Police and army disposal teams need to look at, lift and carry away suspect objects while people stay behind cover. They need a tracked bomb disposal robot with a gripping arm and cameras, driven by radio or tether. It has to enter ordinary buildings, climb their stairs, turn on landings and free itself when it grounds on a kerb or rubble. It works in rain and mud. It mostly stands and handles objects, and drives for about a fifth of a mission.

This is a premium product: reliability comes before cost, but the volume won't repay heavy tooling. The maker is a special-vehicle firm with its own machining, sheet-metal, welding, paint and assembly shops. Outside suppliers offer castings, forgings, extrusions, gears, mouldings, composites, heat treatment and electronics.

| Need | Target or limit |
|---|---|
| Yearly volume | 50 |
| Mass, ready to drive | 330 kg at most |
| Payload at full reach | 27 kg |
| Reach from the arm's first joint | at least 1.5 m |
| Objects gripped | up to 250 mm wide, including round shells of 110 mm |
| Doorway | 900 mm wide, 2,100 mm high |
| Turning on the spot | within a 1.4 m circle |
| Stairs | 40°, steps 200 mm high |
| Speed on level ground | at least 2.5 km/h |
| Overview camera, raised | at least 2.1 m above ground |
| Ground slope while lifting at full reach | 10° in any direction |
| Supply and mission | 24 V on board, 4 hours |
| Stop button or lost link | drives go dead, load stays held, pictures continue |
| Battery charging indoors | ventilation to IEC 62485-2 |
| Weather | rain and mud |

# The design

## What the stairs and the payload ask

I size the drives for 405 kg: my 378 kg estimate of the robot plus 27 kg of payload.

- **Stairs:** at 40° each track needs 405 × 9.81 × sin 40° / 2 × 0.121 m = 154 N m.
- **Shoulder:** the payload at 1.71 m gives 453 N m. The arm's own 45 kg adds about 370, so 820 N m in all.
- **Turret:** on a 10° side slope, 820 × sin 10° = 142 N m.
- **Lifting itself:** half the weight on track arms 430 mm long is 854 N m per end, or about 1,030 with a 60/40 split.

## Short to turn, long to climb

A 200 mm step at 40° puts the stair noses 311 mm apart. To rest on two at all times, the track needs 622 mm on the ground. A wheel also can't mount a step higher than its axle.

| Choice | Taken | Alternative, and why it loses |
|---|---|---|
| Climbing | 610 mm between axles, with four swinging track arms | Fixed track of the same 1,470 mm ground length: 1.75 m overall, 1.92 m turning circle |
| Shoulder and elbow gear | Strain wave, size 45 | Worm: 0.3 mm of play at a 60 mm radius is 8.5 mm at the grip |
| Turret position | 340 mm ahead of the middle | Central: loses 340 mm of reach in front |
| Battery | Two 12 V, 60 Ah lead blocks, 37 kg | Lithium: lighter, but its protection circuit can cut the supply during a task |

The forward turret has a price. With the track arms raised and the arm straight ahead, about 850 N m tips the robot against 1,000 N m that holds it. With the arms flat, the tipping edge moves 430 mm forward and the balance becomes 540 against 2,400. The controller therefore lays them flat before the arm reaches out. It also keeps the turret within 30° of ahead while the front pair stands above 45°.

## Two drives on one axle

The track sprockets and the track arms share each axle. A 40 mm splined cross shaft swings both arms of one end, and the sprockets run on bearings round it. That leaves no room for a track motor on the axle. Each 1,500 W motor lies across the chassis instead and drives by chain, 15 to 28 teeth: 4.8 N m × 46.7 × 0.87 = 195 N m, against 154.

Each pair of arms has a 300 W motor, a 280:1 planetary gear and two spur stages: 0.95 × 280 × 0.73 × 7.5 × 0.9 = 1,310 N m, rated at 1,200. The gear case hangs on the cross shaft, and a 30 mm rod 164 mm away stops it turning. At the 1,500 N m peak the rod takes 9.1 kN.

## An arm that holds 27 kg at 1.7 m

| Axis | Needed | Available |
|---|---|---|
| Shoulder | 820 N m | motor 950; gear 815 mean, 1,140 peak |
| Elbow | about 430 N m | 570 N m |
| Wrist pitch | about 125 N m | 140 N m |
| Extension, guides dry | 0.3 × 6.2 kN = 1,900 N | 2,600 N |
| Turret | 142 N m | 160 N m |

Shoulder and elbow use the same cast drum, with the output bearing at its wide end and the motor at its narrow end. The turret keeps a worm: it is compact, and I accept its sideways play at the grip. A 150 mm slide in the forearm adds reach without lengthening the folded arm.

In the gripper one worm turns two wheels, so both jaws move together and hold without power. Parallel links keep the faces parallel, and a vee in each face centres a round shell.

## Pieces made fifty sets at a time

At this volume plate, bar and tube win over tooling. Only the drum earns a pattern, at 100 castings a year, and the rubber finger pads a simple two-part mould.

| Family | Material | Process, and what it asks |
|---|---|---|
| Chassis, hull | 6061, mostly 4 to 12 mm | Laser and TIG; axle seats bored after welding |
| End walls, battery lid, chain guards | 5052 | Laser and fold, bend radius one thickness |
| Joint drums | A356 | Sand casting; 2° draft on the ribs, seats turned in one chucking |
| Arm tubes | 6061 box section | Sawn, drilled in a jig |
| Arm plates, fingers | 7075 | Laser or milled; arm plates screwed on, so no weld softens them |
| Cross shafts | 42CrMo4 | Hobbed, seats ground |
| Articulator gears | 16MnCr5 | Hobbed, case-hardened, running seats ground |
| Sprockets, tip wheels | 6061 | Turned, belt grooves milled |
| Skids, slide guides | Acetal | Milled |

Joints with solid dowels that share torque or line up bearings are reamed together, and the pieces stay a set.

Motors, strain wave gears, bronze worm wheels, belts, chain, lifting column, cameras, radio and bearings are bought. A self-locking column raises the overview camera by 610 mm.

## Wires through turning joints

The turret turns only ±90°, so its two looms pass through a 34 mm bore in the spindle without slip rings. The arm's loom leaves through the drum's foot and loops outside shoulder, elbow and slide, where damage shows. The mast's leaves through a slot in the pad below it. Only the endless wrist roll needs a slip ring, for the grip motor. Video runs in coax grounded at the camera, which keeps motor current out of the picture.

The stop button and link watchdog break one line in hardware. The bridges switch off, the brakes close and the contactor opens. Cameras and radio are fed ahead of the contactor.

## Building it, and opening it again

1. Weld and paint the chassis and hull.
2. Fit articulator gears, cross shafts and track motors; then screw on the hull.
3. Lower in the turret with its shoulder drum and looms.
4. Fit track arms, sprockets and belts; link each chain on its top run.
5. Add arm, wrist, gripper, mast, batteries, the other harnesses and lids.

A battery slides out sideways once the battery lid and its box end are unscrewed. Mast and camera head each come off by one knob. The belly hatch gives access to the gears and track motors.

## Against the brief

The changes asked for below aren't in the model that follows yet. All hold up its release: the tipping switches and the stronger grip for safety, the lighter build for the brief's mass limit.

| Target | Verdict |
|---|---|
| 50 a year | Suits these processes; not costed |
| 330 kg | **Missed:** about 378 kg by estimate; chassis with hull, belts and electronics (119) and articulators (75) weigh most. These two must lose 48 kg, and whatever the stronger grip adds, through thinner sections, with strength and tipping worked out again; if that falls short, would the buyer accept lithium and its risk of a cut-out? At 100 Wh/kg it saves 37 − 24 × 60 / 100 = 23 kg. That leaves no margin on an estimate, so the first robot has to be weighed |
| 27 kg at full reach | **Missed** by the grip: it holds a narrow object of only 22 kg by friction, and a heavier one has to rest on the lower jaw. The arm is to be tested: the motor has reserve, but 820 N m is just over the gear's 815 N m mean rating. That rating is for the cubic mean of a work cycle: out empty and back loaded, both at full reach, it is ∛((370³ + 820³) / 2) = 670 N m. The stronger grip's extra weight has still to be counted on every axis |
| Reach 1.5 m | Met: 1.56 m drawn in, 1.71 m extended |
| Objects 250 mm wide | Met: jaws open 285 mm; a 110 mm shell touches each vee 55 × sin 25.3° = 24 mm from its middle, and the vee reaches 38 |
| Doorway | Met: 806 mm wide, under 850 with the camera turned back, against 900; 1,863 mm high at the camera's worst tilt, against 2,100 |
| 1.4 m turning circle | Met: 1.21 m, with track arms raised, forearm lifted 45° and gripper upright |
| Stairs | Torque met, 195 against 154 N m; grip and balance to be tested |
| 2.5 km/h | Met: 64 rpm × 0.76 m × 60 / 1,000 = 2.9 km/h |
| Camera at 2.1 m | Met: 2.35 m |
| 10° slope | Turret torque met; tipping estimated at 27° with track arms flat, to be tested. **Missed** as a safeguard: only software keeps them flat |
| 24 V, 4 hours | Voltage met; 60 Ah allows 15 A on average, less at lead's usable capacity; the mission's average current has still to be worked out, and the 4 hours to be tested |
| Stop and lost link | Provided in hardware; to be tested |
| Ventilation | Met: 0.05 × 12 cells × 8 mA/Ah × 60 Ah × 28 / 1,000 = 8.1 cm² needed; 9.8 low and 12.8 high |
| Rain and mud | Seals, gaskets and drains provided; to be tested |

Three open points need a closer look. Stability depends on the controller's limits, so its software is safety-relevant. Switches on the cross shafts and arm joints must therefore block, without software, reaching out over raised track arms and raising them under an outstretched arm; how the arm then gets back has to be worked out. The jaws squeeze a narrow object with 220 N each, so at a friction of 0.5 they hold only 220 N, or 22 kg; one of 27 kg has to rest on the lower jaw. A slower gear on the grip motor must give twice the force that 27 kg needs, 2 × 27 × 9.81 / (2 × 0.5) = 530 N a jaw; that gear, the worm, wheels and links have to be worked out for it, and the jaws will close more slowly. And the belly clears the ground by only 52 mm, so the robot will sometimes have to lift itself off on its track arms. Their torque is met, 1,200 against 1,030 N m; getting free of a kerb or rubble is to be tested.

design.py (build123d, millimetres) builds the pieces and their assembly, and ends with product, the parts list, where each made piece names the folder of its shop programs. Its other words: bodies: what moves as one, the first standing still; joins: how the copies of a body hold; joints: a tree, each at 0 in the pose drawn; loops: pins that close a linkage; couples: gears, screws, belts and cables; order: each copy with the way it comes from, and how far; show: about six seconds of the product at work; carries: the load of its use; yearly: how many are made in a year; spec: the ratings, loads, sizes and flows of such a product; drives: what moves each axis; tools: tool points with their payload; harnesses: wires and cables with their ends, holds and runs, cut to length; tolerances: datums, sizes and fits that matter, by piece. Part 1 of 6:

FILE: design.py
"""Tracked bomb disposal robot: two main tracks, four articulators, a turret with a folding arm, and a camera mast."""

import functools
import math
from collections import namedtuple
from contextlib import contextmanager

from build123d import *


# ---------------------------------------------------------------- sizes

Stage = namedtuple("Stage", "module pinion wheel shift face")

# Running gear; a name that ends in _X is a distance from the middle plane
AXLE_Y, AXLE_Z = 305, 138
WHEEL_R, WHEEL_W, WHEEL_TEETH, RIM_R, WEB_T = 239.1 / 2, 80, 38, 110, 8  # AT20 pulley of 38 teeth
FLANGE_R, FLANGE_T, COVER_T = 124, 5, 8
BELT_W, BELT_PITCH, BELT_TOOTH, BELT_TIP, BELT_FLANK = 78, 20, 5, 10, 25  # AT20 teeth under a rubber back
CLEAT_H, CLEAT_W, CLEAT_PITCH = 10, 30, 57
BELT_BACK = AXLE_Z - WHEEL_R - CLEAT_H
ARM_BELT_X = 230
MAIN_BELT_X = ARM_BELT_X + WHEEL_W + FLANGE_T
FLIPPER_L, FLIPPER_T, FLIPPER_X = 430, 15, 186
STAND_OFF = ARM_BELT_X - FLANGE_T - FLIPPER_X - FLIPPER_T
FRAME_X = FLIPPER_X + MAIN_BELT_X - ARM_BELT_X
IDLER_V, IDLER_R, IDLER_FLANGE_R, IDLER_TRAVEL = 70, 40, 68, 16
ROLLER_R, ROLLER_FLANGE_R, ROLLER_U = 27, 42, 62
ROLLER_V = BELT_TOOTH + ROLLER_R - WHEEL_R
ROLLER_L, ROLLER_HUB_L, END_FLOAT = 87.5, 78.5, 0.3
PIN_D, PIN_SEAT, BUSH_D, BUSH_FLANGE = 20, 4, 23, 1.5
IDLER_FOOT_D, IDLER_FOOT_T, IDLER_PEG_D, IDLER_PEG_L, WASHER_T = 70, 10, 10, 10, 1.6
TIP_BOSS_D, TIP_HOLE_D, TIP_HOLE_R, HUB_CAP_T = 90, 32, 80, 9
SPROCKET_SEAT, SPROCKET_PILOT = 30, 70  # depth of the bearing seat, and the recess that centres the chain wheel
CHAIN_X, CHAIN_PITCH, CHAIN_ROLLER, PINION_TEETH, CHAIN_WHEEL_TEETH = 213, 15.875, 10.16, 15, 28  # ISO 606 10B
TRACK_MOTOR_AT, TRACK_MOTOR_D, TRACK_MOTOR_L = (66, -12), 120, 228  # a chain of 52 links closes with 1 mm to spare
MOTOR_NOSE_D, CHAIN_TAKE_UP = 70, 6  # the motor slides back so far, which takes up 1.5 % of wear
SHAFT_D, KEY_W, KEY_H, TURRET_KEY_L = 35, 10, 8, 40  # DIN 6885 key
SHAFT_END_X = MAIN_BELT_X + WHEEL_W - SPROCKET_SEAT + 14 + END_FLOAT  # the end washers seat on the shaft and leave the bearings unloaded
KEY_SUNK, KEYWAY, HUB_PLAY, CHAIN_TOOTH_W = 5, 3.3, 0.08, 8
BUSH_X, CARRIER_D, CARRIER_T = 160, 90, 8
AXLE_JOURNAL, AXLE_BUSH_D, AXLE_BUSH_L, AXLE_BUSH_FLANGE, RUNNING = 50, 55, 20, 2.5, 0.06

# Articulator gear: two case-hardened spur stages that hang on the cross shaft. A stage is module, teeth of pinion and wheel, shift and face
FIRST_STAGE, LAST_STAGE = Stage(2.5, 16, 48, 0.3, 30), Stage(4, 12, 30, 0.4, 60)
SHAFT_MODULE, SHAFT_TEETH, SHAFT_FLANK, SHAFT_MAJOR, SHAFT_MINOR = 1, 38, 25, 40, 37  # involute spline after DIN 5480 W40 x 1 x 38, and the bore of its hubs
GEAR_X, GEAR_ROOM, GEAR_WALL, GEAR_MOTOR_UP = 19, 66, 20, 60  # floor, room and walls of the case, and the motor's bearing from the countershaft
NEEDLE_D, THRUST_T, GEAR_PILOT = 47, 1, 50  # HK4020 needle bearings, AS4060 washers and the motor's pilot
TORQUE_ROD_AT, TORQUE_ROD_D, ROD_SPACER_D, ROD_SPACER_WALL = (158, -45), 30, 36, 2.5

# Worm set of the turret
WORM_MODULE, WORM_D, WORM_TEETH, WORM_CENTRES, WORM_FACE, WORM_L = 3, 40, 40, 80.2, 32, 60
CARTRIDGE_W, CARTRIDGE_L, CARTRIDGE_LOW, CARTRIDGE_HIGH, WORM_CAP_T = 64, 124, -31, 45, 6
WORM_SHOULDER, WORM_SEAT_D, WORM_SEAT_L, WORM_FLATS_Z, WORM_TIP = 43, 25.02, 15, 65, 88
WORM_WINDOW, WORM_WINDOW_FLOOR, SHIM_T = (42, 88, 5.5), 10, 1
STUB_D, STUB_FLATS = 16, 12  # the shaft end that the gearmotors take
FLATS_PLAY = 0.1  # a shaft's flats lie so much under the size of their bought socket

# Chassis and hull
SIDE_X, SIDE_T, SIDE_R, CHASSIS_TOP, CHASSIS_END = 153, 12, 84, 269, 389
TUBE_D, TUBE_WALL, BUMPER, BUMPER_LUG, TUBE_COLLAR = 150, 8, (40, 12), (32, 10, 20), (81, 20)
RAIL_W, RAIL_WALL, CHANNEL_W, CHANNEL_WALL = 30, 3, 50, 5
LID_T, LID_LAP, RAIL_H, FLOOR_T, WALL_T, PANEL_T, GUARD_T = 3, 2, 40, 6, 8, 4, 2
FOAM_T, GASKET_T, LID_STOP_D = 3, 2, 6  # the gaskets free and squeezed, and the stops in them
LEDGE, SLEEVE_D, SLEEVE_WALL = (16, 12), 14, 3.5
FLOOR_Z = CHASSIS_TOP + LID_T + RAIL_H + FLOOR_T
HULL_X, HULL_FRONT, HULL_REAR, HULL_TOP = 180, -425, 430, 495
HULL_H = HULL_TOP - FLOOR_Z
BOX_X, BOX_FRONT, BOX_REAR = 285, -115, 190
BOX_L, BOX_Y = BOX_REAR - BOX_FRONT, (BOX_FRONT + BOX_REAR) / 2
BATTERY = (175, 242, 175)  # EN 50342 case LB2
BATTERY_X = BOX_X - PANEL_T - BATTERY[0] / 2 - 0.3
LANE_H, LANES, GROMMET_D, GROMMET_L = 76, [27 * k - 94.5 for k in range(8)], 20, 8  # where the harnesses cross the bulkheads
LANE_BORES = {"front": {0: 5, 2: 7}, "rear": dict(enumerate((5, 13, 7, 13, 8, 8, 8, 13)))}
TRUNK_LANES = {"arm plug": 4, "mast plug": 6}  # the sockets of the turret's two looms, under the deck hatch
DECK_Z, DECK_T, DECK_PLAY = 431, 20, 0.5
DECK_LEDGE, DECK_LEDGE_Y = (25, 20), (-410, -150)
DECK_LEDGE_X = HULL_X - WALL_T - DECK_LEDGE[0] / 2
DUCT_D, DUCT_BORE, DUCT_AT = 80, 72, (0, 25)
# The battery bay breathes through 9.8 cm2 in its floor and 12.8 cm2 under its lid; charging at 8 A, IEC 62485-2 asks 8.1 of each
VENT_L, LOW_VENT_W, HIGH_VENT_W = 56, 6, 12
LOW_VENTS, HIGH_VENTS = [(-52 - 12 * k, DUCT_AT[1]) for k in range(3)], [(s * 230, HULL_H - 12) for s in (1, -1)]
HOOD, HOOD_DROP, HOOD_WALL = (84, 34, 14), 6, 3

# Turret
TURRET_Y = -340
CASE_X, CASE_Y, CASE_H, CASE_WALL, CASE_ROOF = (-94, 140), (-82, 146), 85, 6, 16
CASE_SEAM, CASE_SEAM_Z = 0.8, 73
RING_D, RING_Z, RING_H = 132, 520, 33
SPINDLE_D, NUT_PITCH, CABLE_BORE = 50, 1.5, 34
TABLE_T, PAD_T = 20, 15
POST_AT, POST, POST_WALL, SHELF_Z, SHELF_T = (85, 300), (120, 70), 6, 680, 15

# Shoulder and elbow drum: z runs from the wide end
DRUM_R, DRUM_SMALL_R, DRUM_STRAIGHT, DRUM_L = 90, 67, 45, 155
DRUM_STEP_R, DRUM_STEP = 61, 4
FOOT_AT, FOOT_H, FOOT_D, RIB_W, RIB_REACH = 100, 110, 90, 26, 62
DRUM_CAP_T, SEAT_FLANGE_T, HUB_OUT, HUB_D = 12, 8, 32, 110
OUTPUT_BEARING, NIP = (-5, 11), 0.1  # its faces, and how much cap and clamp nip its rings
FLEX_Z, SPLINE_SEAT, SPLINE_T, GENERATOR_Z = 18, 72.5, 24, (58, 78)  # strain wave set of size 45
SHOULDER_Z = RING_Z + RING_H + TABLE_T + PAD_T + FOOT_H

# Arm
UPPER_L, BEAM, BEAM_WALL, ARM_START, ARM_PLATE_T = 580, (60, 90), 6, 96, 15
FORE_L, FORE, FORE_WALL, FORE_END = 550, (80, 130), 4, 378
SLIDE, SLIDE_WALL, SLIDE_START, STROKE = (60, 100), 5, 107, 150
GUIDE_L, GUIDES_AT, WIPER_T = 25, (257, 350), 3
GUIDE_PLAY = 0.4  # in the forearm, whose bore is left as extruded
ACTUATOR_ROD, ACTUATOR_MOTOR = (0, -24), (0, 19)
CROSSHEAD_AT, CROSSHEAD_T, FORK_IN, FORK_T = 380, 25, 65, 15
PITCH_DRUM_D, PITCH_DRUM_L, PITCH_FLANGE_T = 106, 98, 12
WRIST, WRIST_WALL, WRIST_REAR, WRIST_FRONT, NOSE_T = (114, 100), 5, -124, 150, 10
CORE_REAR, CORE_FRONT, TRUNNION_BORE, ROLL_BORE = -35, 38, 17, 34
COLLAR_D, COLLAR_GROOVE = 80, (77, 167, 170)
ARM_CAMERA_AT, ARM_CAMERA_IN, ARM_CAMERA_DOWN, BRACKET_T = (112, -104), 19, 19, 6  # beside the wrist, aimed past the palm at the grip
JUNCTION, JUNCTION_WALL, PORT_H = (200, 116, 70), 4, 54
BOARD, BOARD_T, BOARD_LIFT = (170, 92), 2.4, 6

# Gripper: y runs from the wrist axis
PALM_W, PALM_T, PALM_REAR, PALM_FRONT, PALM_COVER_T = 144, 40, 176, 243, 10
PIVOT, PIVOT_STEP, LINK_L, LINK_W, LINK_T = (32, 218), (30, -24), 125, 21, 6
FINGER_L, FINGER_T, FINGER_FACE, NOTCH_AT, NOTCH_HALF, NOTCH_DEEP, FINGER_PAD_T = 138, 15, -14, 72, 38, 18, 3
GRIP_MODULE, GRIP_WORM_D, GRIP_TEETH, GRIP_FACE, GRIP_WORM_L = 1.5, 21.8, 28, 18, 30
SHELL_D, SHELL_L, SHELL_HELD = 110, 785, 450

# Mast
MAST_AT, MAST_W, MAST_BASE_W, MAST_BASE_H, SOCKET_H = (254, 529), 76, 120, 165, 36
MAST_WALL, MAST_BASE_WALL, STEP_FLOOR, MAST_SEAL_T, PIVOT_BORE, YOKE_FLOOR = 3, 5, 6, 3, 13, 8
COLLAR_Z, COLLAR_H, BAND_H, ROD_D, ROD_X = 1345, 40, 20, 16, 49
MAST_LIFT, MAST_STAGES = 610, (68, 60)  # travel, and the widths of the two tubes that run out
PAN_W, PAN_Z, PAN_H, PAN_CAP_W, PAN_CAP_T = 90, 1413, 152, 106, 18
YOKE_Z, YOKE_T, YOKE_IN, YOKE_W, CHEEK_T, TILT_Z = 1588, 20, 63, 70, 15, 1740
CAMERA_W, CAMERA_WALL, CAMERA_L, CAMERA_END_T, WINDOW_D = 112, 5, 208, 6, 54
TILT_DRUM_D, TILT_DRUM_L = 94, 46

FRONT_UP = 31
REAR_UP = FRONT_UP - 2 * 360 / WHEEL_TEETH
TURRET_TURN, UPPER_UP = -2, 8.5
NOTCH_ANGLE = math.atan2(NOTCH_DEEP, NOTCH_HALF)
JAW_OPEN = math.degrees(math.asin((SHELL_D / 2 / math.cos(NOTCH_ANGLE) - FINGER_FACE - NOTCH_DEEP - PIVOT[0]) / LINK_L))
JAW_SHUT = math.degrees(math.asin((-FINGER_FACE - PIVOT[0]) / LINK_L))

# Metric screws: pitch, clearance hole, head of a cap screw
PITCH = {3: 0.5, 4: 0.7, 5: 0.8, 6: 1, 8: 1.25, 10: 1.5, 12: 1.75, 16: 1.5, 25: 1.5}  # the last two are IEC 60423 gland threads
CLEAR = {3: 3.4, 4: 4.5, 5: 5.5, 6: 6.6, 8: 9, 10: 11, 12: 13.5}
HEAD = {3: 5.5, 4: 7, 5: 8.5, 6: 10, 8: 13, 10: 16, 12: 18}
LEAD_IN, REAM_STOCK, PRESS, SLIP = 0.5, 0.3, 0.02, 0.02  # a seat at its nominal size is H7, a journal h6
TILT_JOURNAL = 20.01  # 20 k5 for a 6004 bearing
CUT = Mode.SUBTRACT
ON, UNDER = (Align.CENTER, Align.CENTER, Align.MIN), (Align.CENTER, Align.CENTER, Align.MAX)
FLIP = Rot(180, 0, 0)


# ---------------------------------------------------------------- places of holes; the z of each points out of the face


def at(point, normal, x=None):
    return Plane(origin=point, x_dir=x, z_dir=normal).location


def up(z, points=((0, 0),)):
    return [Pos(x, y, z) for x, y in points]


def down(z, points=((0, 0),)):
    return [Pos(x, y, z) * FLIP for x, y in points]


def both_x(x, points):
    """On the two faces at +x and -x, at each (y, z)."""
    return [at((s * x, y, z), (s, 0, 0)) for s in (1, -1) for y, z in points]


def both_y(y, points):
    return [at((x, s * y, z), (0, s, 0)) for s in (1, -1) for x, z in points]


def lift(places, by):
    return [place * Pos(0, 0, by) for place in places]


def within(frame, places):
    return [frame * place for place in places]


def ring(r, count, start=0):
    return [polar(r, start + k * 360 / count) for k in range(count)]


def corners(a, b):
    return [(a, b), (-a, b), (-a, -b), (a, -b)]


def about(centre, points):
    return [(centre[0] + x, centre[1] + y) for x, y in points]


AXLES = [(-AXLE_Y, 0), (AXLE_Y, 0)]
CARRIER_BOLTS = ring(56, 6)
COUNTER_AT = (LAST_STAGE.module * (LAST_STAGE.pinion + LAST_STAGE.wheel) / 2, 0)
GEAR_MOTOR_AT = about(COUNTER_AT, [polar(FIRST_STAGE.module * (FIRST_STAGE.pinion + FIRST_STAGE.wheel) / 2, GEAR_MOTOR_UP)])[0]
GEAR_BOLTS, GEAR_DOWELS, GEAR_MOTOR_BOLTS = [(66, 46), (58, -52), (130, -12)], [(48, 62), (110, -52)], ring(38, 4, 45)
GEAR_MOTOR = Pos(*GEAR_MOTOR_AT) * Rot(0, 0, GEAR_MOTOR_UP)
JACK_AT, JACK_BOLTS, JACK_T = (TRACK_MOTOR_AT[0] + 46, TRACK_MOTOR_AT[1]), [(0, -15), (0, 15)], 20
GUARD, GUARD_BOLTS = at((105, -SIDE_R, SIDE_T), (1, 0, 0), (0, 1, 0)), [(12, z) for z in (-70, 0, 70)]
BUMPER_BOLTS = (-10, 10)
TUBE_COLLAR_SCREW = at((-TUBE_COLLAR[0], 0, TUBE_COLLAR[1] / 2), (-1, 0, 0))
CARTRIDGE_BOLTS, CARTRIDGE_DOWELS, DOWEL_D = [(35, z) for z in (-32, 0, 32)], [(35, -50), (35, 50)], 8
BELLY_BOLTS = corners(146, 206) + corners(146, 70) + [(0, -206), (0, 206)]
MOTOR_BOLTS = corners(24, 24)
TRACK_MOTOR_BOLTS = ring(50, 4, 45)
FRAME_POSTS = [(-30, -25), (-88, 78), (88, 78)]
IDLER_BOLTS = [(-25, 0), (25, 0)]
SKID_BOLTS = [(126, -98), (146, -98)]
HUB_BOLTS = ring(46, 8)
TIE_BOLTS, TIE_SUNK, COVER_BOLTS = ring(44, 6), 25, ring(44, 6, 30)
TIP_BOLTS = ring(30, 4, 45)
CAP_BOLTS = ring(32, 4, 45)
BODY_BOLTS = corners(SIDE_X + SIDE_T / 2, 215) + corners(SIDE_X + SIDE_T / 2, 368)
BOX_LID_BOLTS = about((0, BOX_Y), corners(90, (BOX_L - WALL_T) / 2) + corners(265, (BOX_L - WALL_T) / 2))
LEDGES_AT, LEDGE_BOLTS, REAR_SIDE_BOLTS = (BOX_REAR + LEDGE[0] / 2, HULL_REAR - WALL_T - LEDGE[0] / 2), (-60, 60), (225, 395)
REAR_LID_BOLTS = [(s * (HULL_X - WALL_T / 2), y) for s in (1, -1) for y in REAR_SIDE_BOLTS] + [(x, y) for x in LEDGE_BOLTS for y in LEDGES_AT]
HOOD_BOLTS = [(-36, -8), (36, -8)]
BOX_END_BOLTS = (20, HULL_H / 2, HULL_H - 28)
DECK_BOLTS, DECK_DOWELS = ([(s * DECK_LEDGE_X, y - TURRET_Y) for s in (1, -1) for y in row] for row in (range(-395, -169, 75), [-282]))
DECK_HATCH_AT, DECK_HATCH_BOLTS = (52, 185), corners(88, 27)
BOARD_BOLTS = corners(BOARD[0] / 2 - 5, BOARD[1] / 2 - 5)
BOARDS_AT = [(0, 264), (0, 360)]
CONTROLLER_AT, CONTROLLER_BOLTS = (0, 124), corners(88, 42)
CONTACTOR_AT, CONTACTOR_BOLTS = (67, 25), [(0, -34), (0, 34)]
FUSES_AT, FUSE_BOLTS = (0, -60), [(-82, 13), (82, -13)]
ISOLATOR_AT = (-70, 146)
TRAY_BOLTS = corners(60, BATTERY[1] / 2 + 9)
DRIVE_CAMERA_Y, DRIVE_CAMERA_BOLTS = -412, [(-18, 8), (18, 8)]
RADIO, RADIO_Z, RADIO_BOLTS = (240, 170, 100), 130, about((0, 17), corners(100, 7))
TETHER, TETHER_Z, TETHER_BOLTS = (186, 112, 58), 64, corners(70, 30)
TETHER_PORTS = [at((-68, -16, TETHER[2] + 12), (1, 0, 0)), at((72, 36, TETHER[2] + 12), (-1, 0, 0))]
PANEL_X, STOP_Z, KEY_Z, PANEL_HOLE = 135, 100, 45, 22.5  # IEC 60947 panel holes
LATCHES, LATCH_BOLTS = [(s * 150, HULL_H) for s in (1, -1)], [(0, -46), (0, -22)]
FAIRLEAD_BOLTS = [(s * 18, LEDGES_AT[1]) for s in (-1, 1)]
FOOT_BOLTS, FOOT_DOWELS, DOWEL_SUNK = corners(24, 24), [(-34, 0), (0, -34)], 16
HATCH_X, HATCH_Z, HATCH_BOLTS = -18, 42, corners(56, 22)
GREASE_PLUGS = [at((x, CASE_Y[0], 46), (0, -1, 0)) for x in (88, 116)]
CASE_SCREWS = [(CASE_X[0] + 9, CASE_Y[0] + 9), (CASE_X[1] - 9, CASE_Y[0] + 9)]
TURRET_STOP_AT, TURRET_STOP_H, STOP_BOLTS = (80, 0), 22, [(0, -8), (0, 8)]
DRUM_CAP_BOLTS = ring(83, 8, 22.5)
SPLINE_BOLTS = ring(70, 12)
FLEX_BOLTS, FLEX_SUNK, FLEX_DOWELS = ring(27, 8), 12.5, ring(31.5, 4, 22.5)
ARM_BOLTS = ring(40, 8, 22.5)
ROOT_AT, ROOT_BOLTS, ROOT_DOWELS, ROOT_SUNK = 179, corners(36, 13) + corners(60, 13), [(-48, 0), (48, 0)], 2
NUT_PLATE, NUT_PLATE_T = (142, 46), 8  # in the forearm, it and the tips of its screws stay 3 mm off the slide
GUIDE_PEGS = [(x, GUIDE_L / 2) for x in (-15, 15)]
GUIDE_BOLTS = [spot for u in GUIDES_AT for spot in about((0, u - ARM_START), GUIDE_PEGS)]
ACTUATOR_BOLTS = about(ACTUATOR_ROD, [(-12, 0), (12, 0)]) + [ACTUATOR_MOTOR]
FORK_BOLTS = [(CROSSHEAD_AT + CROSSHEAD_T / 2 - FORE_L, y) for y in (-27, 0, 27)]
FORK_DOWELS, FORK_DOWEL_SUNK = [(x, y / 2) for x, y in FORK_BOLTS if y], 14  # blind, midway between the drive fork's screws, and their depth in the crosshead
PITCH_BOLTS = ring(48, 6, 45)
TEARDROP_BOLTS = [(34, 0), (-60, 26), (-60, -26)]
TRUNNION_BOLTS = corners(19, 19)
BRACKET_BOLTS, ARM_CAMERA_BOLTS = about((88, -34), corners(14, 9)), [(-30, 0), (30, 0)]
ROLL_MOTOR_BOLTS = ring(22, 4, 45)
SLIP_RING_BOLTS = [(40, 33), (-40, -33)]
NOSE_SCREWS = both_x(WRIST[0] / 2, [(y, WRIST_FRONT - 12) for y in (-28, 28)])
TAIL_SCREWS = both_x(WRIST[0] / 2, [(0, WRIST_REAR + 7)])
GRIP_MOTOR_BOLTS = [(0, -20.5), (0, 20.5)]
PALM_BOLTS = corners(31.5, 12)
PALM_COVER_BOLTS = corners(64, 11)
JUNCTION_BOLTS = corners(51, 30)
JUNCTION_LID_BOLTS = corners(JUNCTION[0] / 2 - 6, JUNCTION[1] / 2 - 6)
FORE_JUNCTION_AT = 235
MAST_JUNCTION_Z = 62
RODS, MAST_CORNERS = [(-ROD_X, 0), (ROD_X, 0)], corners(MAST_W / 2 - 3, MAST_W / 2 - 3)
COLLAR_BOLTS, MAST_KEY = corners(23, 23), [(27, 0)]
PAN_CAP_SCREWS = both_x(PAN_W / 2, [(y, -7) for y in (-20, 20)])
PAN_MOTOR_BOLTS, PAN_BOLTS = ring(32, 4), ring(19, 4, 45)
CHEEK_BOLTS = [(y, YOKE_Z + YOKE_T / 2 - TILT_Z) for y in (-22, 22)]
TILT_DRUM_BOLTS = ring(28, 3, 90)
CAMERA_PIVOT_BOLTS = ring(20, 3, 90)
CAMERA_END_SCREWS, CAMERA_TOP_SCREW = both_x(CAMERA_W / 2, [(0, -7)]), at((0, -CAMERA_W / 2, -7), (0, -1, 0))
ZOOM_BOLTS = [(0, 20), (0, 70)]
SMALL_MOTOR_BOLTS = corners(17, 17)
RING_BOLTS, PAD_BOLTS = ring(54, 4), [(-41, -41)]

# Cable glands: place, thread and bore; without a bore, a socket with its plug
HOSE_D = 17
MAST_BOX_PORTS = {
    "mast trunk": (at((-JUNCTION[0] / 2, -23, PORT_H - 2), (-1, 0, 0), (0, 0, 1)), 25, None),
    "speaker": (at((-JUNCTION[0] / 2, 6, PORT_H - 18), (-1, 0, 0)), 16, 5),
    "shoulder": (at((-JUNCTION[0] / 2, 27, PORT_H), (-1, 0, 0)), 16, 8),
    "camera head": (at((JUNCTION[0] / 2, 0, PORT_H), (1, 0, 0)), 16, 10),
}
ARM_BOX_PORTS = {
    "arm trunk": (at((-62, -JUNCTION[1] / 2, PORT_H - 2), (0, -1, 0)), 25, None),
    "slide": (at((62, -JUNCTION[1] / 2, PORT_H), (0, -1, 0)), 16, 6),
    "wrist": (at((30, JUNCTION[1] / 2, PORT_H - 2), (0, 1, 0)), 25, None),
    "actuator": (at((-JUNCTION[0] / 2, 27, PORT_H), (-1, 0, 0)), 16, 6),
}
BEAM_PORT = at((0, BEAM[1] / 2, 120), (0, 1, 0))
WRIST_PORT = at((36, WRIST[1] / 2, 53), (0, 1, 0))
MAST_PORT = at((0, MAST_BASE_W / 2, MAST_JUNCTION_Z), (0, 1, 0))

# Cable clips: each stands on its face with the cable along its x
CLIP_H, CLIP_SCREW = 7, Pos(0, 13)
TABLE_CLIP = at((0, 92, TABLE_T), (0, 0, 1), (0, 1, 0))
SHELF_CLIP = at((75, 300, SHELF_T), (0, 0, 1), (1, 2, 0))
CHEEK_CLIP = at((0, -75, CHEEK_T), (0, 0, 1), (0, 1, 0))
FORK_CLIP = at((-120, 0, FORK_T), (0, 0, 1), (1, 0, 0))


# ---------------------------------------------------------------- features; each works on the part that is being built


def half_section(points):
    """The (r, z) outline of a turned piece, with a lead-in chamfer on each square outer corner."""
    points = [Vector(*p) for p in points]
    sense = math.copysign(1, sum(a.cross(b).Z for a, b in zip(points, points[1:] + points[:1])))
    outline = []
    for before, corner, after in zip(points[-1:] + points, points, points[1:] + points[:1]):
        a, b = corner - before, after - corner
        if corner.X > 0 and min(a.length, b.length) >= 3 * LEAD_IN and sense * a.normalized().cross(b.normalized()).Z > 0.99:
            outline += [corner - a.normalized() * LEAD_IN, corner + b.normalized() * LEAD_IN]
        else:
            outline.append(corner)
    with BuildSketch(Plane.XZ) as section:
        Polygon(*[(p.X, p.Y) for p in outline[:: int(sense)]], align=None)
    return section.sketch


def turn(*points):
    revolve(half_section(points), Axis.Z)


def steps(start, *lengths, bore=0):
    """A stepped round from z = start: each step is (diameter, z of its end)."""
    points = [(bore / 2, start)]
    for d, end in lengths:
        points += [(d / 2, points[-1][1]), (d / 2, end)]
    turn(*points, (bore / 2, points[-1][1]))


def block(w, h, z0, z1, r=0, centre=(0, 0), mode=Mode.ADD):
    with BuildSketch(Plane(origin=(*centre, z0))) as outline:
        RectangleRounded(w, h, r) if r else Rectangle(w, h)
    extrude(outline.sketch, z1 - z0, mode=mode)


def box_tube(w, h, wall, z0, z1):
    block(w, h, z0, z1)
    block(w - 2 * wall, h - 2 * wall, z0, z1, mode=CUT)


def plate(points, thickness, r=0):
    with BuildSketch() as outline:
        Polygon(*points, align=None)
        if r:
            fillet(outline.vertices(), r)
    extrude(outline.sketch, thickness, dir=(0, 0, 1))


def boss(places, d, height):
    with Locations(*places):
        Cylinder(d / 2, height, align=ON)


def drill(places, d, depth):
    with Locations(*places):
        Cylinder(d / 2, depth, align=UNDER, mode=CUT)


def seat(places, d, depth):
    """A bore with a lead-in chamfer."""
    drill(places, d, depth)
    with Locations(*places):
        Cone(d / 2, d / 2 + LEAD_IN, LEAD_IN, align=UNDER, mode=CUT)


def dowel_hole(places, d, depth):
    """Blind and reamed; the drill goes a little deeper than the reamer."""
    seat(places, d, depth)
    drill(places, d - REAM_STOCK, depth + 1)


def tap(places, d, depth):
    """A blind thread; its core hole goes three pitches deeper and ends in the drill's point."""
    core, deep = round(d - PITCH[d], 1), depth + 3 * PITCH[d]
    drill(places, d, depth)
    drill(places, core, deep)
    with Locations(*lift(places, -deep)):
        Cone(0, core / 2, core / 2 * math.tan(math.radians(20)), align=UNDER, mode=CUT)


def clear(places, d, depth):
    drill(places, CLEAR[d], depth)


def countersink(places, d, depth, sunk=0):
    """For an ISO 10642 head."""
    clear(places, d, depth)
    with Locations(*places):
        Cone(d / 2, 1.12 * d + sunk, 0.62 * d + sunk, align=UNDER, mode=CUT)


def counterbore(places, d, depth, sunk):
    clear(places, d, depth)
    drill(places, HEAD[d] + 1, sunk)


def slot(places, travel, width, depth):
    """Along the x of each place."""
    with BuildSketch(*[Plane(place) for place in places]) as outline:
        SlotCenterToCenter(travel, width)
    extrude(outline.sketch, -depth, mode=CUT)


def flats(across, z0, z1, d=STUB_D):
    for side in (1, -1):
        block(d, d + 1, z0, z1, centre=(side * (across - FLATS_PLAY + d) / 2, 0), mode=CUT)


def flatted_socket(d, across, z0, z1, play=0.04):
    with BuildSketch(Plane.XY.offset(z0)) as outline:
        Circle((d + play) / 2)
        Rectangle(across, 2 * d, mode=Mode.INTERSECT)
    extrude(outline.sketch, z1 - z0, mode=CUT)


def keyway(bore, z0, z1):
    """DIN 6885 keyway of a hub, toward +x."""
    reach = bore / 2 + KEYWAY
    block(reach, KEY_W, z0, z1, centre=(reach / 2, 0), mode=CUT)


def key_place(d, z):
    return at((d / 2 - KEY_SUNK, 0, z), (1, 0, 0), (0, 0, 1))


def keyseat(place, length):
    """DIN 6885 seat in a shaft."""
    with BuildSketch(Plane(place)) as outline:
        SlotOverall(length, KEY_W)
    extrude(outline.sketch, KEY_H, mode=CUT)


def tangents(circles):
    """For a band that runs anticlockwise round circles (x, y, r), its outward normal as it leaves each; a negative r presses on it from outside."""
    pairs = zip(circles, circles[1:] + circles[:1])
    return [math.degrees(math.atan2(b[1] - a[1], b[0] - a[0]) - math.acos((a[2] - b[2]) / math.dist(a[:2], b[:2]))) for a, b in pairs]


def wrapped(circles, grow=0):
    """The face inside that band."""
    normals, edges = tangents(circles), []
    spot = lambda circle, angle: Vector(*circle[:2]) + Vector(*polar(circle[2] + grow, angle))
    for k, circle in enumerate(circles):
        enter, leave = normals[k - 1], normals[k]
        sweep = (leave - enter) % 360 - (360 if circle[2] < 0 else 0)
        edges.append(Edge.make_three_point_arc(spot(circle, enter), spot(circle, enter + sweep / 2), spot(circle, leave)))
        edges.append(Edge.make_line(spot(circle, leave), spot(circles[(k + 1) % len(circles)], leave)))
    return Face(Wire(edges))


def tooth_places(circles, teeth, pitch):
    """Places of a belt's teeth or a chain's rollers: in the gaps of each toothed wheel, and evenly along the spans. Each x points outward."""
    normals, places = tangents(circles), []
    for k, (x, y, r) in enumerate(circles):
        enter, leave, ahead = normals[k - 1], normals[k], circles[(k + 1) % len(circles)]
        gaps = [n * 360 / teeth[k] for n in range(teeth[k])]
        places += [Pos(x, y) * Rot(0, 0, a) * Pos(r, 0) for a in gaps if (a - enter) % 360 < (leave - enter) % 360]
        span = math.dist(about((x, y), [polar(r, leave)])[0], about(ahead, [polar(ahead[2], leave)])[0])
        count = int(span / pitch) - 3
        places += [Pos(x, y) * Rot(0, 0, leave) * Pos(r, span / 2 + (n - (count - 1) / 2) * pitch) for n in range(count)]
    return places


def lead_angle(module, worm_d):
    return math.degrees(math.asin(module / worm_d))


def worm_lead(module, worm_d):
    return math.pi * module / math.cos(math.radians(lead_angle(module, worm_d)))


def worm_thread(module, d, length):
    """Cuts a single right-hand thread of 20 degree flanks about z = 0, where a groove lies toward +x."""
    lead, slope = worm_lead(module, d), math.tan(math.radians(20))
    flank = [(d / 2 + h, lead / 4 + h * slope) for h in (-1.2 * module, 1.2 * module)]
    groove = Face(Wire.make_polygon([(r, 0, w) for r, w in flank] + [(r, 0, -w) for r, w in flank[::-1]]))
    one_turn = Solid.sweep(groove, Wire([Edge.make_helix(lead, lead, d / 2)]), is_frenet=True).moved(Pos(0, 0, lead / 4) * Rot(0, 0, 90))
    turns = math.ceil(length / 2 / lead + 0.75)
    for k in range(-turns, turns):
        add(one_turn.moved(Pos(0, 0, k * lead)), mode=CUT)


def throated_wheel(module, teeth, worm_d, width):
    """A worm wheel about z = 0 whose teeth wrap round the worm and touch it along lines; a tooth points along +x, and the backlash is a tenth of the module."""
    lead, slope = worm_lead(module, worm_d), math.tan(math.radians(20))
    r = teeth * lead / math.tau
    centres, rim = r + worm_d / 2, r + 1.5 * module

    def flank(z, deepest, radius, side):
        """How far round the worm's thread sweeps on that radius of the wheel, in the plane z."""
        across = lambda d: side * (lead / 4 + 0.05 * module - (math.hypot(d, z) - worm_d / 2) * slope) + lead * math.atan2(z, d) / math.tau
        swing = math.acos(min((centres - deepest) / radius, 1))
        angles = [a + (across(centres - radius * math.cos(a)) - radius * math.sin(a)) / r for a in (swing * k / 30 for k in range(-30, 31))]
        return Vector(*polar(radius, math.degrees(side * max(side * a for a in angles)) + 180 / teeth), z)

    sections = []
    for z in (width * k / 5.8 for k in range(-3, 4)):
        deepest = math.sqrt((worm_d / 2 + 1.2 * module) ** 2 - z**2)
        radii = [centres - deepest + (rim + 0.3 * module - centres + deepest) * k / 6 for k in range(7)]
        left, right = ([flank(z, deepest + 0.05 * module, radius, side) for radius in radii] for side in (1, -1))
        sections.append(Wire([Edge.make_spline(left, parameters=range(7)), Edge.make_line(left[-1], right[-1]), Edge.make_spline(right[::-1], parameters=range(7)), Edge.make_line(right[0], left[0])]))
    gap = Solid.make_loft(sections)
    Cylinder(rim, width)
    Torus(centres, worm_d / 2 - module, mode=CUT)
    with PolarLocations(0, teeth):
        add(gap, mode=CUT)


def tip_d(module, teeth, shift):
    return module * (teeth + 2 + 2 * shift)


def involute_teeth(module, teeth, z0, z1, shift=0, pressure=20, backlash=None, tip=None, mode=Mode.ADD):
    """Straight teeth along z with the root fillet that a hob leaves, one of them toward +x; tip is a diameter, where it differs from a gear's."""
    r, pressure, dedendum = module * teeth / 2, math.radians(pressure), module * (1.25 - shift)
    base, tip, root, slope = r * math.cos(pressure), (tip or tip_d(module, teeth, shift)) / 2, r - dedendum, math.tan(pressure)
    thickness = module * (math.pi / 2 + 2 * shift * slope) - (module / 20 if backlash is None else backlash)
    involute = lambda a: math.tan(a) - a
    nose, foot = 0.2 * module, []  # the hob's tip radius, and the radii and half angles of the fillet
    for lean in ((math.pi / 2 - pressure) * f for f in (0, 0.35, 0.65, 0.85, 1)):
        rolled = (dedendum - nose) * math.tan(lean)
        x, y = root + nose * (1 - math.cos(lean)), rolled + nose * math.sin(lean)
        foot.append((math.hypot(x, y), (thickness / 2 + (dedendum - nose) * slope + nose / math.cos(pressure) + rolled) / r - math.atan2(y, x)))
    flank = foot[-1:] + [(q, thickness / 2 / r + involute(pressure) - involute(math.acos(base / q))) for q in (foot[-1][0] + (tip - foot[-1][0]) * f for f in (0.12, 0.35, 0.65, 1))]
    spots = lambda points, k, side: [Vector(*polar(q, k * 360 / teeth + side * math.degrees(half)), z0) for q, half in points]
    side, outline = (foot + flank[1:])[:: 1 if module > 2 else 2], []  # arcs through these points, fewer on a fine tooth
    for k in range(teeth):
        outline += spots(side, k, -1) + spots(side[-1:], k, 0) + spots(side[::-1], k, 1) + spots(side[:1], k + 0.5, 0)
    edges = [Edge.make_three_point_arc(outline[n - 2], outline[n - 1], outline[n]) for n in range(0, len(outline), 2)]
    add(Solid.extrude(Face(Wire(edges)), (0, 0, z1 - z0)), mode=mode)


def shaft_spline(z0, z1):
    """The hob's flanks are steeper than the standard's 30 degrees, and deeper"""
    involute_teeth(SHAFT_MODULE, SHAFT_TEETH, z0, z1, pressure=SHAFT_FLANK, backlash=HUB_PLAY, tip=SHAFT_MAJOR)


def hub_spline(z0, z1):
    involute_teeth(SHAFT_MODULE, SHAFT_TEETH, z0, z1, pressure=SHAFT_FLANK, backlash=0, tip=SHAFT_MAJOR + SHAFT_MODULE / 2, mode=CUT)


def chain_radius(teeth):
    return CHAIN_PITCH / 2 / math.sin(math.pi / teeth)


def chain_gaps(teeth, z0, z1):
    r = CHAIN_ROLLER / 2 + 0.15
    with BuildSketch(Plane.XY.offset(z0)) as gaps:
        with PolarLocations(chain_radius(teeth), teeth):
            add(wrapped([(0, 0, r), (8, 0, r + 2.5)]))
    extrude(gaps.sketch, z1 - z0, mode=CUT)


# ---------------------------------------------------------------- chassis


NOSE_SLOPE = [(CHASSIS_END, CHASSIS_TOP - AXLE_Z), (448, -26)]
END_WALL = [(AXLE_Y + 79, CHASSIS_TOP), (AXLE_Y + 79, 183), (AXLE_Y + 60, 183)]


def side_plate(front):
    """x runs toward the chain's axle; front is the sign of x at the bumper."""
    with BuildPart() as p:
        with BuildSketch():
            SlotCenterToCenter(2 * AXLE_Y, 2 * SIDE_R)
            Rectangle(2 * CHASSIS_END, CHASSIS_TOP - AXLE_Z, align=(Align.CENTER, Align.MIN))
            nose = [(AXLE_Y, 0), (AXLE_Y + 30, -60), (448, -38), *NOSE_SLOPE[::-1]]
            Polygon(*[(front * x, y) for x, y in nose][::front], align=None)
        extrude(amount=SIDE_T)
        seat(up(SIDE_T, AXLES), CARRIER_D, SIDE_T)
        for axle in AXLES:
            drill(up(SIDE_T, about(axle, CARRIER_BOLTS)), 6, SIDE_T)
        motor = (TRACK_MOTOR_AT[0] - CHAIN_TAKE_UP / 2, TRACK_MOTOR_AT[1])
        slot(up(SIDE_T, [motor]), CHAIN_TAKE_UP, MOTOR_NOSE_D + 0.4, SIDE_T)  # the motor's face covers these slots
        slot(up(SIDE_T, about(motor, TRACK_MOTOR_BOLTS)), CHAIN_TAKE_UP, CLEAR[8], SIDE_T)
        drill(up(SIDE_T, about(JACK_AT, JACK_BOLTS)), 6, SIDE_T)
        drill([GUARD * at((x, 0, z), (0, 1, 0)) for x, z in GUARD_BOLTS], 4, SIDE_T)
        seat(up(SIDE_T, [(s * (AXLE_Y - TORQUE_ROD_AT[0]), TORQUE_ROD_AT[1]) for s in (1, -1)]), TORQUE_ROD_D, SIDE_T)
        countersink(down(0, FRAME_POSTS), 10, SIDE_T)
        tap([at((y, CHASSIS_TOP - AXLE_Z, SIDE_T / 2), (0, 1, 0)) for x, y in BODY_BOLTS if x > 0], 6, 15)
    return p.part


def make_left_side_plate():
    return side_plate(-1)


def make_right_side_plate():
    return side_plate(1)


TUBE_NOTCH = (15, GEAR_X - GEAR_WALL - 3)  # floor and end of the notch for the gear


def make_axle_tube():
    with BuildPart() as p:
        Cylinder(TUBE_D / 2, 2 * SIDE_X)
        Cylinder(TUBE_D / 2 - TUBE_WALL, 2 * SIDE_X, mode=CUT)
        block(TUBE_D, TUBE_D, TUBE_NOTCH[1], SIDE_X, centre=(0, TUBE_NOTCH[0] + TUBE_D / 2), mode=CUT)
    return p.part


def make_tube_collar():
    """Backs the outer side of the tube where it meets a side plate, from the belly to the end wall."""
    r, width = TUBE_COLLAR
    with BuildPart() as p:
        boss(up(0), 2 * r, width)
        drill(up(width), TUBE_D + 0.2, width)
        block(r, 2 * r, 0, width, centre=(-r / 2 - 8, END_WALL[-1][1] - AXLE_Z - 4 - r), mode=Mode.INTERSECT)
        drill([TUBE_COLLAR_SCREW], 5, TUBE_WALL)
    return p.part


def make_belly_plate():
    with BuildPart() as p:
        block(2 * SIDE_X, 2 * AXLE_Y, 0, PANEL_T)
        block(276, 396, 0, PANEL_T, r=20, mode=CUT)  # the gears are greased and the track motors changed through it
        drill(up(PANEL_T, BELLY_BOLTS), 4, PANEL_T)
    return p.part


def make_belly_hatch():
    with BuildPart() as p:
        block(2 * SIDE_X - 1, 426, -PANEL_T, 0, r=6)
        countersink(down(-PANEL_T, BELLY_BOLTS), 4, PANEL_T)
        drill(up(0), 6, PANEL_T)  # for the drain screw
    return p.part


def folded(points, thickness, width):
    """A strip bent at a radius of one thickness; points is its face on the right of their direction."""
    with BuildSketch() as section:
        with BuildLine():
            FilletPolyline(*points, radius=2 * thickness)
            offset(amount=thickness, side=Side.LEFT)
        make_face()
    extrude(section.sketch, width / 2, both=True)


def make_end_wall():
    with BuildPart() as p:
        folded(END_WALL[::-1], LID_T, 2 * SIDE_X)
    return p.part


def bumper_screws(y, zs):
    return [at((x, y, z), (0, 1, 0)) for x in BUMPER_BOLTS for z in zs]


LUGS_AT = [s * (SIDE_X - BUMPER_LUG[2] / 2) for s in (1, -1)]


def make_bumper():
    with BuildPart() as p:
        block(*BUMPER, 0.5 - SIDE_X, SIDE_X - 0.5)
        counterbore(bumper_screws(BUMPER[1] / 2, LUGS_AT), 6, BUMPER[1], 6)
    return p.part


def make_bumper_lug():
    with BuildPart() as p:
        Box(*BUMPER_LUG)
        drill(bumper_screws(BUMPER_LUG[1] / 2, [0]), 6, BUMPER_LUG[1])
    return p.part


JACK_SCREW = at((8, 0, JACK_T / 2 + 2), (1, 0, 0))


def make_jack_block():
    """Its screw pushes the track motor back along the slots, which tightens the chain"""
    with BuildPart() as p:
        block(16, 44, 0, JACK_T)
        clear(up(JACK_T, JACK_BOLTS), 6, JACK_T)
        drill([JACK_SCREW], 8, 16)
    return p.part


GUARD_FOLD, GUARD_L = [(0, ARM_BELT_X - FLANGE_T - SIDE_X - SIDE_T - 2), (0, 0), (18, 0)], 180


def make_chain_guard():
    """Keeps stones off the chain's lower run and the pinion"""
    with BuildPart() as p:
        folded(GUARD_FOLD, GUARD_T, GUARD_L)
        clear([at((x, GUARD_T, z), (0, 1, 0)) for x, z in GUARD_BOLTS], 4, GUARD_T)
    return p.part


def make_chassis_lid():
    with BuildPart() as p:
        block(2 * (SIDE_X + SIDE_T), 2 * CHASSIS_END, 0, LID_T, r=2)
        clear(up(LID_T, BODY_BOLTS), 6, LID_T)
        drill(up(LID_T, [DUCT_AT]), DUCT_BORE + 5, LID_T)
    return p.part


def make_axle_carrier():
    """Holds the bush and the lip seal in which an articulator's hub swings; z = 0 lies on the side plate."""
    seal_r, spigot_r, seat_z = (72 - PRESS) / 2, (CARRIER_D - RUNNING) / 2, BUSH_X - SIDE_X - SIDE_T
    with BuildPart() as p:
        turn((AXLE_BUSH_D / 2, seat_z - AXLE_BUSH_L), (36, seat_z - AXLE_BUSH_L), (36, 1 - SIDE_T), (spigot_r, 1 - SIDE_T), (spigot_r, 0), (82, 0), (82, CARRIER_T), (seal_r, CARRIER_T), (seal_r, seat_z), (AXLE_BUSH_D / 2, seat_z))
        countersink(up(CARRIER_T, CARRIER_BOLTS), 6, CARRIER_T)
    return p.part


# ---------------------------------------------------------------- articulator drives

HUB_X = BUSH_X - AXLE_BUSH_L - 1
HUB_END_X = ARM_BELT_X + SPROCKET_SEAT - 14
SPLINE_END_X = HUB_END_X - 1
LAST_Z, FIRST_Z = (GEAR_ROOM - LAST_STAGE.face) / 2, GEAR_ROOM + GEAR_WALL + 1  # where the two wheels start, from the floor of the case
PINION_Z, COUNTER_END = THRUST_T + END_FLOAT, FIRST_Z + FIRST_STAGE.face + END_FLOAT
HOB_ROOM = 11


def make_cross_shaft():
    with BuildPart() as p:
        steps(-SHAFT_END_X, (SHAFT_D - SLIP, SHAFT_END_X))
        shaft_spline(-SPLINE_END_X, SPLINE_END_X)
        tap(up(SHAFT_END_X) + down(-SHAFT_END_X), 10, 22)
    return p.part


def make_axle_gear():
    """At 1200 N m its teeth bear 20 kN: 250 MPa at the root and 1330 MPa on the flanks, where the case allows 430 and 1500."""
    module, _, teeth, shift, face = LAST_STAGE
    low, high = 1 - GEAR_WALL, GEAR_ROOM + GEAR_WALL - 1
    with BuildPart() as p:
        involute_teeth(module, teeth, LAST_Z, LAST_Z + face, -shift)
        steps(low, (AXLE_JOURNAL - RUNNING, high))
        drill(up(LAST_Z + face, ring(34.5, 8)), 15.5, face)  # they lighten it
        seat(up(high) + down(low), SHAFT_MINOR, high - low)
        hub_spline(low, high)
    return p.part


def make_countershaft():
    module, teeth, _, shift, _ = LAST_STAGE
    with BuildPart() as p:
        steps(-GEAR_WALL, (SHAFT_MAJOR, FIRST_Z), (SHAFT_D, COUNTER_END))
        involute_teeth(module, teeth, PINION_Z, GEAR_ROOM - PINION_Z, shift)
        shaft_spline(FIRST_Z + HOB_ROOM, COUNTER_END)
        tap(up(COUNTER_END), 10, 22)
    return p.part


def make_counter_gear():
    module, _, teeth, shift, face = FIRST_STAGE
    with BuildPart() as p:
        involute_teeth(module, teeth, 0, face, -shift)
        seat(up(face) + down(0), SHAFT_MINOR, face)
        hub_spline(0, face)
        drill(up(face, ring(38, 8)), 21, face)
    return p.part


GEAR_LOBES = [(0, 0, 40), (*GEAR_BOLTS[1], 16), (*TORQUE_ROD_AT, 25)]


def gear_seats(face):
    """In a wall whose inner face is at that place: the bush, the needle bearing, and the slot that rides on the torque rod."""
    seat([face], AXLE_BUSH_D, GEAR_WALL)
    seat([Pos(*COUNTER_AT) * face], NEEDLE_D - 2 * PRESS, GEAR_WALL)  # R6, as a drawn cup wants in aluminium
    slot([Pos(*TORQUE_ROD_AT) * Rot(0, 0, math.degrees(math.atan2(*TORQUE_ROD_AT[::-1]))) * face], 2, TORQUE_ROD_D + 0.2, GEAR_WALL)


def make_gear_case():
    """The inner wall with the two pillars that the gear plate is dowelled to."""
    (upper, lower, inner), (high_pin, low_pin) = GEAR_BOLTS, GEAR_DOWELS
    with BuildPart() as p:
        extrude(wrapped(GEAR_LOBES + [(*GEAR_MOTOR_AT, -47), (*upper, 15), (*high_pin, 14)]), -GEAR_WALL)
        extrude(wrapped([(*upper, 13), (*high_pin, 11)]), GEAR_ROOM)
        extrude(wrapped([(*lower, 13), (*low_pin, 13), (*inner, 13), (*COUNTER_AT, -33)]), GEAR_ROOM)
        gear_seats(Pos(0, 0, 0))
        tap(up(GEAR_ROOM, GEAR_BOLTS), 10, 23)
        dowel_hole(up(GEAR_ROOM, GEAR_DOWELS), DOWEL_D, 14)
    return p.part


def make_gear_plate():
    with BuildPart() as p:
        extrude(wrapped(GEAR_LOBES + [(*GEAR_MOTOR_AT, 52)]), GEAR_WALL)
        gear_seats(FLIP)
        seat(down(0, [GEAR_MOTOR_AT]), GEAR_PILOT, GEAR_WALL)
        seat(down(0, GEAR_DOWELS), DOWEL_D, GEAR_WALL)
        countersink(up(GEAR_WALL, GEAR_BOLTS), 10, GEAR_WALL)
        countersink(within(GEAR_MOTOR, up(GEAR_WALL, GEAR_MOTOR_BOLTS)), 8, GEAR_WALL)
    return p.part


def make_torque_rod():
    """Runs through both side plates and holds the gear case against turning: 9 kN and 215 MPa at the peak."""
    end = SIDE_X + SIDE_T
    with BuildPart() as p:
        steps(-end, (TORQUE_ROD_D - RUNNING, end))
        tap(up(end) + down(-end), 8, 17)
    return p.part


def rod_spacer(z0, z1):
    """On the torque rod, from a side plate to the gear case. The two keep the counter gear 3 mm off the articulator's hub."""
    with BuildPart() as p:
        boss(up(z0), ROD_SPACER_D, z1 - z0)
        drill(up(z1), ROD_SPACER_D - 2 * ROD_SPACER_WALL, z1 - z0)
    return p.part


def make_long_rod_spacer():
    return rod_spacer(-SIDE_X, GEAR_X - GEAR_WALL - END_FLOAT)  # trimmed to the measured width of its tub

def make_short_rod_spacer():
    return rod_spacer(GEAR_X + GEAR_ROOM + GEAR_WALL, SIDE_X)


def make_shaft_spacer():
    with BuildPart() as p:
        steps(0, (42, 2 * (WHEEL_W - SPROCKET_SEAT) + FLANGE_T), bore=SHAFT_D + 1)
    return p.part


def make_end_washer():
    with BuildPart() as p:
        steps(0, (44, 6), bore=CLEAR[10])
    return p.part


def make_worm():
    """Only its journals are ground after hardening; the flanks stay as fine-turned and run in on the bronze"""
    seat_end = WORM_SHOULDER + WORM_SEAT_L
    with BuildPart() as p:
        steps(-seat_end, (WORM_SEAT_D, -WORM_SHOULDER), (32, -WORM_L / 2), (WORM_D + 2 * WORM_MODULE, WORM_L / 2), (32, WORM_SHOULDER), (WORM_SEAT_D, seat_end), (STUB_D, WORM_TIP))
        worm_thread(WORM_MODULE, WORM_D, WORM_L)
        flats(STUB_FLATS, WORM_FLATS_Z, WORM_TIP)
    return p.part


def make_worm_housing():
    """The worm lies along z, its wheel toward -y; the +x face is screwed and dowelled to the roof of the turret case."""
    with BuildPart() as p:
        block(CARTRIDGE_W, CARTRIDGE_HIGH - CARTRIDGE_LOW, -CARTRIDGE_L / 2, CARTRIDGE_L / 2, centre=(0, (CARTRIDGE_HIGH + CARTRIDGE_LOW) / 2))
        seat(up(CARTRIDGE_L / 2) + down(-CARTRIDGE_L / 2), 47, CARTRIDGE_L)
        with BuildSketch(Plane.XZ.offset(WORM_WINDOW_FLOOR)):
            RectangleRounded(*WORM_WINDOW)
        extrude(amount=-CARTRIDGE_LOW, mode=CUT)
        tap(up(CARTRIDGE_L / 2, MOTOR_BOLTS) + down(-CARTRIDGE_L / 2, MOTOR_BOLTS), 6, 16)
        tap(both_x(CARTRIDGE_W / 2, CARTRIDGE_BOLTS)[:3], 10, 22)
        drill(both_x(CARTRIDGE_W / 2, CARTRIDGE_DOWELS)[:2], DOWEL_D, CARTRIDGE_W)
    return p.part


def worm_cover(bore, spigot):
    with BuildPart() as p:
        block(62, 62, 0, WORM_CAP_T, r=4)
        boss(down(0), 46.94, spigot)
        drill(down(-spigot), 40, spigot - 1)
        if bore:
            drill(up(WORM_CAP_T), bore, WORM_CAP_T + spigot)
        clear(up(WORM_CAP_T, MOTOR_BOLTS), 6, WORM_CAP_T)
    return p.part


def make_worm_cap():
    return worm_cover(0, 4 - SHIM_T)


def make_motor_flange():
    return worm_cover(32, 4)


# ---------------------------------------------------------------- articulators and tracks


def make_flipper_hub():
    """z = 0 is the face that the plate lies on."""
    low, high = HUB_X - FLIPPER_X, HUB_END_X - FLIPPER_X
    with BuildPart() as p:
        steps(low, (AXLE_JOURNAL - RUNNING, BUSH_X + AXLE_BUSH_FLANGE + END_FLOAT - FLIPPER_X), (60, -10), (114, 0), (60 - RUNNING, FLIPPER_T + 1), (AXLE_JOURNAL, high), bore=SHAFT_MINOR)
        hub_spline(low, high)
        drill(up(0, HUB_BOLTS), 10, 10)
    return p.part


def roller_seats(middle, hand):
    """Seats for two roller pins; and for the idler's pin a guide slot, two threads and a jack screw. Nothing stands out of the inner face."""
    rollers, idler = [(middle + s * ROLLER_U, hand * ROLLER_V) for s in (1, -1)], (middle, hand * IDLER_V)
    drill(up(FLIPPER_T, rollers), PIN_D, PIN_SEAT)
    countersink(down(0, rollers), 10, FLIPPER_T)
    slot([Pos(*idler, FLIPPER_T) * Rot(0, 0, 90)], IDLER_TRAVEL, IDLER_PEG_D + 0.2, IDLER_PEG_L + 1)
    drill(up(FLIPPER_T, about(idler, IDLER_BOLTS)), 8, FLIPPER_T)
    drill([jack_screw(middle, hand)], 5, 30)


def jack_screw(middle, hand):
    return at((middle, hand * (IDLER_V + 30), 9), (0, hand, 0))


def flipper_plate(hand):
    middle = FLIPPER_L / 2
    lobes = [(0, 0, 80), (middle - ROLLER_U, ROLLER_V, 17), (middle + ROLLER_U, ROLLER_V, 17), (FLIPPER_L, 0, TIP_BOSS_D / 2), (middle, IDLER_V - 30, 60)]
    with BuildPart() as p:
        extrude(wrapped([(x, hand * y, r) for x, y, r in lobes][::hand]), FLIPPER_T)
        seat(up(FLIPPER_T), 60, FLIPPER_T)
        countersink(up(FLIPPER_T, HUB_BOLTS), 10, FLIPPER_T)
        roller_seats(middle, hand)
        drill(up(FLIPPER_T, [(FLIPPER_L, 0)]), PIN_D, PIN_SEAT)
        countersink(down(0, about((FLIPPER_L, 0), TIP_BOLTS)), 8, FLIPPER_T)
    return p.part


def make_flipper_plate_a():
    return flipper_plate(1)


def make_flipper_plate_b():
    return flipper_plate(-1)


def make_track_frame():
    with BuildPart() as p:
        extrude(wrapped([(-146, -96, 12), (146, -96, 12), (85, IDLER_V, 30), (-85, IDLER_V, 30)]), FLIPPER_T)
        roller_seats(0, 1)
        clear(up(FLIPPER_T, FRAME_POSTS), 10, FLIPPER_T)
        drill(up(FLIPPER_T, [(s * x, y) for s in (1, -1) for x, y in SKID_BOLTS]), 8, FLIPPER_T)
    return p.part


def make_frame_post():
    length = FRAME_X - SIDE_X - SIDE_T
    with BuildPart() as p:
        steps(0, (36, length))
        tap(up(length) + down(0), 10, 24)
    return p.part


SKID_W = STAND_OFF + FLANGE_T + WHEEL_W


def skid(thickness):
    """Holds the belt down between the roller and the sprocket."""
    sole = BELT_TOOTH - WHEEL_R + 1
    with BuildPart() as p:
        plate([(110, sole), (164, sole), (164, -98), (152, -84), (110, -84)], thickness, r=6)
        clear(up(thickness, SKID_BOLTS), 8, thickness)
    return p.part


def make_skid():
    return skid(SKID_W - LID_T)


def make_skid_plate():
    return skid(LID_T)


GROOVE_PLAY, GROOVE_DEEP, GROOVE_R = 0.9, 6.5, 4.4  # AT20 flanks and width; the root is sunk so that the end mill's corners clear the tooth
